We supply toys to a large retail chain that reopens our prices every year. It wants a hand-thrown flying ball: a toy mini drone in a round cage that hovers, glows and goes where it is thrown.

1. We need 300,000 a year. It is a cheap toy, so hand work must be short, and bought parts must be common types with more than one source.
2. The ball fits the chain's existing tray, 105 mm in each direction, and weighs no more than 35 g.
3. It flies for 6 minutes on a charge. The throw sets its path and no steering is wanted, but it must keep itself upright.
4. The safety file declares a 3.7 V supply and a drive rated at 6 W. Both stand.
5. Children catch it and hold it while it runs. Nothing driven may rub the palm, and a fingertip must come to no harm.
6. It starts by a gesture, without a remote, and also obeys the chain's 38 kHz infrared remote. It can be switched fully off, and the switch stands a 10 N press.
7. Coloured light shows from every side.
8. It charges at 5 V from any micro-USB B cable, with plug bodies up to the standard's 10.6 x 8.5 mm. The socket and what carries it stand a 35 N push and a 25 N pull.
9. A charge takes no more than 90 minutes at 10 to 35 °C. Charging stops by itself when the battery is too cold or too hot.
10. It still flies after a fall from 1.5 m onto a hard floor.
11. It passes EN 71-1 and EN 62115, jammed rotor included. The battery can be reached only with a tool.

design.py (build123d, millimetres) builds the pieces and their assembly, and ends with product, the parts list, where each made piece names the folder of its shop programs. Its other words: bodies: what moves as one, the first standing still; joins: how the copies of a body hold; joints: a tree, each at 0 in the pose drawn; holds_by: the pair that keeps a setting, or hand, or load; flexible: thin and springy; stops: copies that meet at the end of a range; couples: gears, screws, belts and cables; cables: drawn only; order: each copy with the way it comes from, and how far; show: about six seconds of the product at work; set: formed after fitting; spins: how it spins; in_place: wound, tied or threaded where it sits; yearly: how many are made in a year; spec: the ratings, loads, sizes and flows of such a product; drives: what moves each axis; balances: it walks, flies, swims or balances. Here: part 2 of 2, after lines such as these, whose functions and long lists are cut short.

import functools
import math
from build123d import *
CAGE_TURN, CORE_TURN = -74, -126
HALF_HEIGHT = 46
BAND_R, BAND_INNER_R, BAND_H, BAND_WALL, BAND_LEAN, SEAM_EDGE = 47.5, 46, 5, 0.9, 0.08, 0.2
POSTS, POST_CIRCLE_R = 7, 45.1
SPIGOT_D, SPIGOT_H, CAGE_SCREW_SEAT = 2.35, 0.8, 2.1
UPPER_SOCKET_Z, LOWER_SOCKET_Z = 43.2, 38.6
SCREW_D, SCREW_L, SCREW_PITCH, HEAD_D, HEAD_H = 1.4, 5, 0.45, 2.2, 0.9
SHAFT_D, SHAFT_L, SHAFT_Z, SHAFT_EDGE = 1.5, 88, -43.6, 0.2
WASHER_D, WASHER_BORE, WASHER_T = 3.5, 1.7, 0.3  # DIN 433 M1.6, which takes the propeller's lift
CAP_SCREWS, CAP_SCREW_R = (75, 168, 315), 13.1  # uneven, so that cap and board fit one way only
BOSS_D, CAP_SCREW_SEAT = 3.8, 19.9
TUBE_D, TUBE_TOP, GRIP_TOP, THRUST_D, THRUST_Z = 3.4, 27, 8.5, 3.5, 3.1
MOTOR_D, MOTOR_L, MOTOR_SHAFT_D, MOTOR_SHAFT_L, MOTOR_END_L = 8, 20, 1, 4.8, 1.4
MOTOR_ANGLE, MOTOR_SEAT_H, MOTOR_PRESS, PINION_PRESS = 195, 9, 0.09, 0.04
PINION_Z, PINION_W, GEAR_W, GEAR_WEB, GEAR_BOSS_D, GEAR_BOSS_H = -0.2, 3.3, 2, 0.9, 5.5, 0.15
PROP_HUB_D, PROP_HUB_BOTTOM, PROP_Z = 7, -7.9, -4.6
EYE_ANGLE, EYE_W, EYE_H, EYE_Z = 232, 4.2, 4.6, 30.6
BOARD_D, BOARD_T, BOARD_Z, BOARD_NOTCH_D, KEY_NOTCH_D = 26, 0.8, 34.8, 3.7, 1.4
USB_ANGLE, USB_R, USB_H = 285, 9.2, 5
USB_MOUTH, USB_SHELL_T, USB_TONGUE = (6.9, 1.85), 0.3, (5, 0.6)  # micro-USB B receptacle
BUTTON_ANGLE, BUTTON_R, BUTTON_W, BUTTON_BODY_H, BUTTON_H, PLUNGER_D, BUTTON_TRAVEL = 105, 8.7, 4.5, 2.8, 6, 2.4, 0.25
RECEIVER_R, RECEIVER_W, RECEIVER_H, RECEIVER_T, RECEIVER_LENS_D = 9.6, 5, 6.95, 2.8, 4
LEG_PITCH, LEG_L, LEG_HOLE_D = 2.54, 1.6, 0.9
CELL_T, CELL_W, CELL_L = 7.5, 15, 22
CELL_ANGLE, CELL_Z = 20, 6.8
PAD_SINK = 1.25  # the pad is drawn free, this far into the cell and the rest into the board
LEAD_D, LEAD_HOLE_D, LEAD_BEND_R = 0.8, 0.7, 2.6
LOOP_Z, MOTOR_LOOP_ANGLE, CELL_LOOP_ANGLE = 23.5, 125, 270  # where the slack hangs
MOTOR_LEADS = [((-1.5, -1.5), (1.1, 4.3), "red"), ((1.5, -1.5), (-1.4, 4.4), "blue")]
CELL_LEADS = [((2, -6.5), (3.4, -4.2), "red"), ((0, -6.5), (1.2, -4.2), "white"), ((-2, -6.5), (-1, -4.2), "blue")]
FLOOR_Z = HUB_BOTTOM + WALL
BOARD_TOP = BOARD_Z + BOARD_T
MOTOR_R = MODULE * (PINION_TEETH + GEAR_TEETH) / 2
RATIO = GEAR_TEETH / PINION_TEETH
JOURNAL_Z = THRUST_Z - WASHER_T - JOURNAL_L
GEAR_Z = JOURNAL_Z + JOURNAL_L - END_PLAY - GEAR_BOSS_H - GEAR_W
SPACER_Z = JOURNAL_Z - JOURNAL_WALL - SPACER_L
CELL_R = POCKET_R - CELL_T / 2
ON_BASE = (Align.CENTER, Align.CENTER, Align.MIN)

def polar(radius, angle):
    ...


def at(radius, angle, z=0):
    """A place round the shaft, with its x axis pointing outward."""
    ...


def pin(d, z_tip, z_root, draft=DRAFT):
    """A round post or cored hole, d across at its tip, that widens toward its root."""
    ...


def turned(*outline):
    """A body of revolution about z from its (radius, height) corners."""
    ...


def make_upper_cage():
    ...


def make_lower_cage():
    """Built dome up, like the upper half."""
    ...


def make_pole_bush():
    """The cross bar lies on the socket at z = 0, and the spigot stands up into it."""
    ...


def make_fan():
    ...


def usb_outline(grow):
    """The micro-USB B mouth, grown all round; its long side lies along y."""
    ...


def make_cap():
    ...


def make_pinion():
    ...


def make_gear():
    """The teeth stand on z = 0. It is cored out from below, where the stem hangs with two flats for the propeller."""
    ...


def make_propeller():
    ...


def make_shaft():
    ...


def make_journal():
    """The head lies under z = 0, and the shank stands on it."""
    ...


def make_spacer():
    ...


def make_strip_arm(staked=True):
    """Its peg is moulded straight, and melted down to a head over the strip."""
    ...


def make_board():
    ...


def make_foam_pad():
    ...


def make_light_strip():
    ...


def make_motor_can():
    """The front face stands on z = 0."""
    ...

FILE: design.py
def make_motor_rotor():
    with BuildPart() as part:
        with Locations((0, 0, -MOTOR_SHAFT_L)):
            Cylinder(MOTOR_SHAFT_D / 2, MOTOR_SHAFT_L + MOTOR_L - 3.1, align=ON_BASE)
        chamfer(part.edges().sort_by(Axis.Z)[0], 0.1)
    return part.part


def make_cell():
    with BuildPart() as part:
        Box(CELL_T, CELL_W, CELL_L, align=ON_BASE)
        fillet(part.edges().filter_by(Axis.Z), 1.2)
        chamfer(part.faces().sort_by(Axis.Z)[0].edges(), 0.4)
    return part.part


def make_usb_socket():
    with BuildPart() as part:
        extrude(usb_outline(USB_SHELL_T), USB_H)
        with BuildSketch(Plane.XY.offset(USB_H)):
            add(usb_outline(0))
        extrude(amount=-3.5, mode=Mode.SUBTRACT)
        with Locations((-0.3, 0)):
            Box(USB_TONGUE[1], USB_TONGUE[0], USB_H - 0.8, align=ON_BASE)
    return part.part


def make_button_body():
    with BuildPart() as part:
        Box(BUTTON_W, BUTTON_W, BUTTON_BODY_H, align=ON_BASE)
        chamfer(part.edges().filter_by(Axis.Z), 0.3)
        add(pin(PLUNGER_D + 0.1, 1, BUTTON_BODY_H, draft=0), mode=Mode.SUBTRACT)
        add(pin(PLUNGER_D + 0.9, 1, 1.5 + BUTTON_TRAVEL, draft=0), mode=Mode.SUBTRACT)
    return part.part


def make_button_plunger():
    r, z = PLUNGER_D / 2, 1 + BUTTON_TRAVEL
    with BuildPart() as part:
        add(turned((0, z), (r + 0.4, z), (r + 0.4, z + 0.5), (r, z + 0.5), (r, BUTTON_H - 0.2), (r - 0.2, BUTTON_H), (0, BUTTON_H)))
    return part.part


def make_receiver():
    """It hangs under the board, with its three legs through it, and looks along +x."""
    with BuildPart() as part:
        with Locations((0, 0, -RECEIVER_H)):
            Box(RECEIVER_T, RECEIVER_W, RECEIVER_H, align=ON_BASE)
        with BuildSketch(Plane.YZ.offset(RECEIVER_T / 2)):
            with Locations((0, EYE_Z - BOARD_Z)):
                Circle(RECEIVER_LENS_D / 2)
        extrude(amount=RECEIVER_LENS_D / 2)
        fillet(part.edges().sort_by(Axis.X)[-1], RECEIVER_LENS_D / 2 - 0.3)
        with GridLocations(0, LEG_PITCH, 1, 3):
            Box(0.4, 0.5, LEG_L, align=ON_BASE)
    return part.part


def make_washer():
    with BuildPart() as part:
        with BuildSketch():
            Circle(WASHER_D / 2)
            Circle(WASHER_BORE / 2, mode=Mode.SUBTRACT)
        extrude(amount=WASHER_T)
    return part.part


def make_screw():
    r = SCREW_D / 2
    with BuildPart() as part:
        add(turned((0, -SCREW_L), (r - 0.3, -SCREW_L), (r, 0.6 - SCREW_L), (r, 0), (HEAD_D / 2, 0), (HEAD_D / 2, HEAD_H), (0, HEAD_H)))
        fillet(part.edges().sort_by(Axis.Z)[-1], 0.4)
        with Locations(at(0, 0, HEAD_H), at(0, 90, HEAD_H)):
            Box(1.3, 0.3, 1.2, mode=Mode.SUBTRACT)
    return part.part


# ---------------------------------------------------------------- assembly

CENTRE = Location((0, 0, HALF_HEIGHT))
UPPER = CENTRE * Rot(0, 0, CAGE_TURN)
LOWER = UPPER * Rot(180, 0, 0)
CORE = CENTRE * Rot(0, 0, CORE_TURN)
MOTOR = CORE * at(MOTOR_R, MOTOR_ANGLE)
ROTOR = CORE * Rot(0, 0, MOTOR_ANGLE)
CELL = CORE * at(CELL_R, CELL_ANGLE, CELL_Z)
BUTTON = CORE * at(BUTTON_R, BUTTON_ANGLE, BOARD_TOP)

if __name__ == "__main__":
    screw, bush = make_screw(), make_pole_bush()
    assembly = Compound(children=[
        LOWER * make_lower_cage(),  # Lower cage-1
        UPPER * make_upper_cage(),  # Upper cage-1
        LOWER * Pos(0, 0, LOWER_SOCKET_Z) * bush,  # Pole bush-1
        UPPER * Pos(0, 0, UPPER_SOCKET_Z) * bush,  # Pole bush-2
        *[LOWER * at(POST_CIRCLE_R, 360 * k / POSTS, CAGE_SCREW_SEAT) * screw for k in range(POSTS)],  # Screw
        CORE * make_fan(),  # Fan-1
        CORE * Pos(0, 0, SHAFT_Z) * make_shaft(),  # Shaft-1
        CORE * make_cap(),  # Cap-1
        *[CORE * at(CAP_SCREW_R, a, CAP_SCREW_SEAT) * Rot(180, 0, 0) * screw for a in CAP_SCREWS],  # Screw
        MOTOR * Pos(0, 0, FLOOR_Z) * make_motor_can(),  # Motor can-1
        MOTOR * Pos(0, 0, FLOOR_Z) * make_motor_rotor(),  # Motor rotor-1
        MOTOR * Pos(0, 0, PINION_Z) * make_pinion(),  # Pinion-1
        CORE * Pos(0, 0, THRUST_Z - WASHER_T) * make_washer(),  # Thrust washer-1
        ROTOR * Pos(0, 0, GEAR_Z) * make_gear(),  # Gear-1
        ROTOR * make_propeller(),  # Propeller-1
        CORE * Pos(0, 0, JOURNAL_Z) * make_journal(),  # Journal-1
        CORE * Pos(0, 0, SPACER_Z) * make_spacer(),  # Spacer-1
        CORE * make_strip_arm(),  # Strip arm-1
        CELL * make_cell(),  # Cell-1
        CELL * Pos(0, 0, CELL_L - PAD_SINK) * make_foam_pad(),  # Foam pad-1
        CORE * Pos(0, 0, BOARD_Z) * make_board(),  # Board-1
        CORE * at(USB_R, USB_ANGLE, BOARD_TOP) * make_usb_socket(),  # USB socket-1
        BUTTON * make_button_body(),  # Button body-1
        BUTTON * make_button_plunger(),  # Button plunger-1
        CORE * at(RECEIVER_R, EYE_ANGLE, BOARD_Z) * make_receiver(),  # Infrared receiver-1
        CORE * make_light_strip(),  # LED strip-1
    ])


def spot(place, x=0, y=0, z=0):
    return [round(v, 3) for v in (place * Pos(x, y, z)).position]


def lead(place, start, top, pad, colour, loop_angle):
    """A wire from the top of the motor or the cell. It arches over, hangs in a loop, and rises to its pad under the board."""
    r, root = LEAD_BEND_R, (CORE.inverse() * place * Pos(*start, top)).position
    pad = Vector(*pad, LOOP_Z)
    fall = pad + Vector(polar(2 * r, loop_angle))
    crest = Vector(fall.X, fall.Y, root.Z)
    up, way = Vector(UP), (crest - root).normalized()
    course = [(root, up), (root + (way + up) * r, way), (crest + (up - way) * r, way), (crest, -up), (fall, -up),
              ((fall + pad) / 2 - up * r, (pad - fall).normalized()), (pad, up), (Vector(pad.X, pad.Y, BOARD_Z), up)]
    return {"d": LEAD_D, "finish": f"{colour} plastic", "through": [["fan", spot(CORE, *p), spot(Rot(0, 0, CORE_TURN), *t)] for p, t in course]}


def moulded(folder, material, finish):
    return {"folder": folder, "material": material, "finish": finish}


UP, DOWN = [0, 0, 1], [0, 0, -1]
BLUE, MILKY, WHITE = "#1673f0 plastic", "#e4e6ec plastic", "white plastic"
MOTOR_NAME = "coreless motor 820, 8 x 20, 3.7 V 6 W, 60000 rpm, 0.45 ohm, knurled 1 mm shaft"
BUTTON_NAME = "tactile push switch 4.5 x 4.5 x 6, 12 V 50 mA"
CAGE_SCREWS = [f"Screw-{k + 1}" for k in range(POSTS)]
HUB_SCREWS = [f"Screw-{POSTS + k + 1}" for k in range(len(CAP_SCREWS))]

product = {
    "name": "Flying ball",
    "yearly": 300000,
    "pieces": {
        "Upper cage": moulded("upper_cage", "PP", BLUE),
        "Lower cage": moulded("lower_cage", "PP", BLUE),
        "Pole bush": moulded("pole_bush", "acetal (POM)", WHITE),
        "Fan": moulded("fan", "PP", MILKY),
        "Cap": moulded("cap", "PP", MILKY),
        "Propeller": moulded("propeller", "PP", WHITE),
        "Gear": moulded("gear", "acetal (POM)", "light grey plastic"),
        "Pinion": moulded("pinion", "PA6", WHITE),
        "Spacer": moulded("spacer", "acetal (POM)", WHITE),
        "Strip arm": {**moulded("strip_arm", "PP", WHITE), "set": True},
        "Shaft": {"folder": "shaft", "material": "stainless steel 420", "finish": "stainless steel"},
        "Foam pad": {"folder": "foam_pad", "material": "foam", "finish": "black foam"},
        "Board": {"folder": "board", "material": "FR4", "finish": "blue plastic"},
        "Screw": {"bought": "PA 1.4 x 5 cross pan-head screw for plastics", "material": "steel", "finish": "nickel", "grams": 0.07,
                  "threads": [{"male": True, "d": SCREW_D, "pitch": -SCREW_PITCH, "from": [0, 0, 0], "to": [0, 0, -SCREW_L]}]},
        "Thrust washer": {"bought": "washer DIN 433 M1.6, 1.7 x 3.5 x 0.3, stainless", "material": "steel", "finish": "stainless steel", "grams": 0.02},
        "Journal": {"bought": "tubular rivet DIN 7340 A 2 x 0.2 x 15, steel, nickel-plated", "material": "steel", "finish": "nickel", "grams": 0.14},
        "Motor can": {"bought": MOTOR_NAME, "material": "steel", "finish": "nickel", "grams": 4.2},
        "Motor rotor": {"bought": MOTOR_NAME, "material": "steel", "finish": "steel", "grams": 0.13},
        "Cell": {"bought": "lithium polymer cell 751522, 3.7 V 180 mAh 20C, with protection circuit and 10k NTC thermistor, three leads", "finish": "aluminium", "grams": 4.5},
        "USB socket": {"bought": "micro-USB B socket, upright, 5 V 1.8 A", "material": "steel", "finish": "nickel", "grams": 0.2},
        "Button body": {"bought": BUTTON_NAME, "finish": "black plastic", "grams": 0.08},
        "Button plunger": {"bought": BUTTON_NAME, "finish": "black plastic", "grams": 0.02},
        "Infrared receiver": {"bought": "infrared receiver TSOP38238, 38 kHz, 2.5 to 5.5 V", "finish": "black plastic", "grams": 0.25},
        "LED strip": {"bought": "flexible RGB LED strip, 4 mm wide, 11 addressable LEDs, 3.7 V 0.4 W", "finish": WHITE, "grams": 0.3, "flexible": True},
    },
    "bodies": {
        "cage": ["Lower cage-1", "Upper cage-1", "Pole bush-1", "Pole bush-2", *CAGE_SCREWS],
        "fan": ["Fan-1", "Shaft-1", "Cap-1", *HUB_SCREWS, "Motor can-1", "Thrust washer-1", "Journal-1", "Spacer-1", "Strip arm-1", "Cell-1", "Foam pad-1",
                "Board-1", "USB socket-1", "Button body-1", "Infrared receiver-1", "LED strip-1"],
        "propeller": ["Propeller-1", "Gear-1"],
        "motor": ["Motor rotor-1", "Pinion-1"],
        "button": ["Button plunger-1"],
    },
    # The bushes and the propeller are also shut in along the shaft, and flats carry the propeller's torque.
    "joins": [
        ["Pole bush-1", "Lower cage-1", "press"], ["Pole bush-2", "Upper cage-1", "press"],
        ["Shaft-1", "Fan-1", "press"], ["Strip arm-1", "Shaft-1", "press"], ["Motor can-1", "Fan-1", "press"], ["Motor can-1", "Fan-1", "snap"],
        ["Pinion-1", "Motor rotor-1", "press"], ["Gear-1", "Propeller-1", "press"],
        ["Foam pad-1", "Cell-1", "glue"],
        ["USB socket-1", "Board-1", "solder"], ["Button body-1", "Board-1", "solder"], ["Infrared receiver-1", "Board-1", "solder"],
        ["LED strip-1", "Board-1", "solder"], ["Strip arm-1", "LED strip-1", "stake"],
    ],
    # The bores are greased. The cage is named as the body that stands still, though in flight it is dragged round
    "joints": [
        {"name": "fan", "type": "hinge", "on": "cage", "moves": "fan", "at": spot(CENTRE), "axis": UP},
        {"name": "propeller", "type": "hinge", "on": "fan", "moves": "propeller", "at": spot(CENTRE, z=PROP_Z), "axis": UP},
        {"name": "motor", "type": "hinge", "on": "fan", "moves": "motor", "at": spot(MOTOR, z=FLOOR_Z), "axis": UP},
        {"name": "button", "type": "slide", "on": "fan", "moves": "button", "at": spot(BUTTON, z=BUTTON_BODY_H), "axis": DOWN, "range": [0, BUTTON_TRAVEL],
         "holds_by": ["Button body-1", "Button plunger-1"]},
    ],
    "stops": [{"joint": "button", "at": end, "between": ["Button plunger-1", "Button body-1"]} for end in (0, BUTTON_TRAVEL)],
    "couples": [{"follows": "motor", "drive": "propeller", "ratio": -RATIO, "between": ["Pinion-1", "Gear-1"]}],
    # Hovering, the motor takes 1.65 A at 3.25 V and gives 0.88 mN m at 41,000 rpm; at the board's limit of 3.6 A it gives 2 mN m.
    # The gears pass 90% of it. Its reaction turns the fan the other way: about 3,700 rpm for the fan and 9,700 for the propeller.
    # After the cage's drag (20%) and the drop in cell, switch and shunt (0.25 ohm), the rotors lift an estimated 33 g on a full charge (held to 6 W),
    # 33 g on half and 32 g on a fifth. As drawn it weighs 31 g, and so stays up for 5.6 minutes, on nine tenths of the charge.
    "drives": [{"joint": "propeller", "by": ["Motor can-1", "Motor rotor-1"], "rated": 0.0024, "peak": 0.0055, "speed": 90000, "brake": False}],
    "balances": True,
    "spins": {"axis": UP, "at": spot(CENTRE)},
    # Rails: VBAT, 3.0 to 4.2 V from the cell, 1.75 A in flight; VBUS, 5 V 0.2 A from the USB socket to the charger U2;
    # VLED, switched by Q2, 0.1 A; 3.3 V from U5, 2 mA, for the shake sensor and the infrared receiver.
    # Motor: red lead on VBAT, blue lead on the MOSFET Q1 (5 A), with a freewheel diode; shunt and comparator hold it to 3.6 A, the cell's 20C.
    # The controller U1 pulses Q1 to hold the motor to 6 W, and keeps it off while VBUS is live. Resistors hold Q1 and Q2 off when U1 has no supply.
    # Cell: red and blue leads to the board, and the white lead of its thermistor to the charger, which gives 1C between 4 and 44 C.
    # Strip: soldered to three pads, VLED, data and ground. Button, shake sensor and infrared receiver: on inputs of the controller U1.
    # The button switches the ball on and off at rest. A shake starts the motor; a shake, a stall, the remote or a low cell stops it.
    # The leads are over 30 mm long: they are soldered to the board on the bench, the cell's last, before motor and cell go into the hub.
    "cables": [
        *[lead(MOTOR, start, FLOOR_Z + MOTOR_L, pad, colour, MOTOR_LOOP_ANGLE) for start, pad, colour in MOTOR_LEADS],
        *[lead(CELL, start, CELL_L, pad, colour, CELL_LOOP_ANGLE) for start, pad, colour in CELL_LEADS],
    ],
    "order": [
        {"group": "core", "steps": [
            {"put": ["Fan-1"]},
            {"put": ["Shaft-1"], "from": DOWN, "travel": 85},
            {"group": "motor", "steps": [{"put": ["Motor can-1", "Motor rotor-1"]}, {"put": ["Pinion-1"], "from": DOWN, "travel": 10}]},
            {"put": ["@motor"], "from": UP, "travel": 50},
            {"put": ["Cell-1"], "from": UP, "travel": 50},
            {"put": ["Foam pad-1"], "from": UP, "travel": 25},
            {"group": "board", "steps": [
                {"put": ["Board-1"]},
                {"put": ["USB socket-1"], "from": UP, "travel": 10},
                {"put": ["Button body-1", "Button plunger-1"], "from": UP, "travel": 10},
                {"put": ["Infrared receiver-1"], "from": DOWN, "travel": 10}]},
            {"put": ["@board"], "from": UP, "travel": 25},
            # The strip, soldered to the board, drops over the fan's key and into the ring's clip. It is staked to the arm last
            {"put": ["LED strip-1"], "in_place": "threaded"},
            {"put": ["Cap-1"], "from": UP, "travel": 30},
            {"put": HUB_SCREWS, "from": DOWN, "travel": 30},
            {"put": ["Thrust washer-1"], "from": DOWN, "travel": 50},
            {"group": "propeller", "steps": [{"put": ["Propeller-1"]}, {"put": ["Gear-1"], "from": UP, "travel": 10}, {"put": ["Journal-1"], "from": DOWN, "travel": 20}]},
            {"put": ["@propeller"], "from": DOWN, "travel": 55},
            {"put": ["Spacer-1"], "from": DOWN, "travel": 40},
            {"put": ["Strip arm-1"], "from": DOWN, "travel": 30}]},
        {"put": ["Lower cage-1"]},
        {"put": ["Pole bush-1"], "from": UP, "travel": 50},
        {"put": ["@core"], "from": UP, "travel": 60},
        {"group": "lid", "steps": [{"put": ["Upper cage-1"]}, {"put": ["Pole bush-2"], "from": DOWN, "travel": 50}]},
        {"put": ["@lid"], "from": UP, "travel": 55},
        {"put": CAGE_SCREWS, "from": DOWN, "travel": 30},
    ],
    "show": [
        {"move": {"button": BUTTON_TRAVEL}, "seconds": 0.3},
        {"move": {"button": 0}, "light": True, "seconds": 0.3},
        {"move": {"fan": 180, "propeller": -650}, "seconds": 1.4},
        {"move": {"fan": 1080, "propeller": -3900, "spin": 180}, "seconds": 4, "steady": True},
    ],
    "spec": {"size": [2 * BAND_R, 2 * BAND_R, 2 * HALF_HEIGHT], "grams": 28, "volts": 3.7, "watts": 6, "run_hours": 0.1,
             "loads": [{"on": "USB socket-1", "newtons": 35, "way": DOWN}, {"on": "USB socket-1", "newtons": 25, "way": UP},
                       {"on": "Button plunger-1", "newtons": 10, "way": DOWN}]},
}
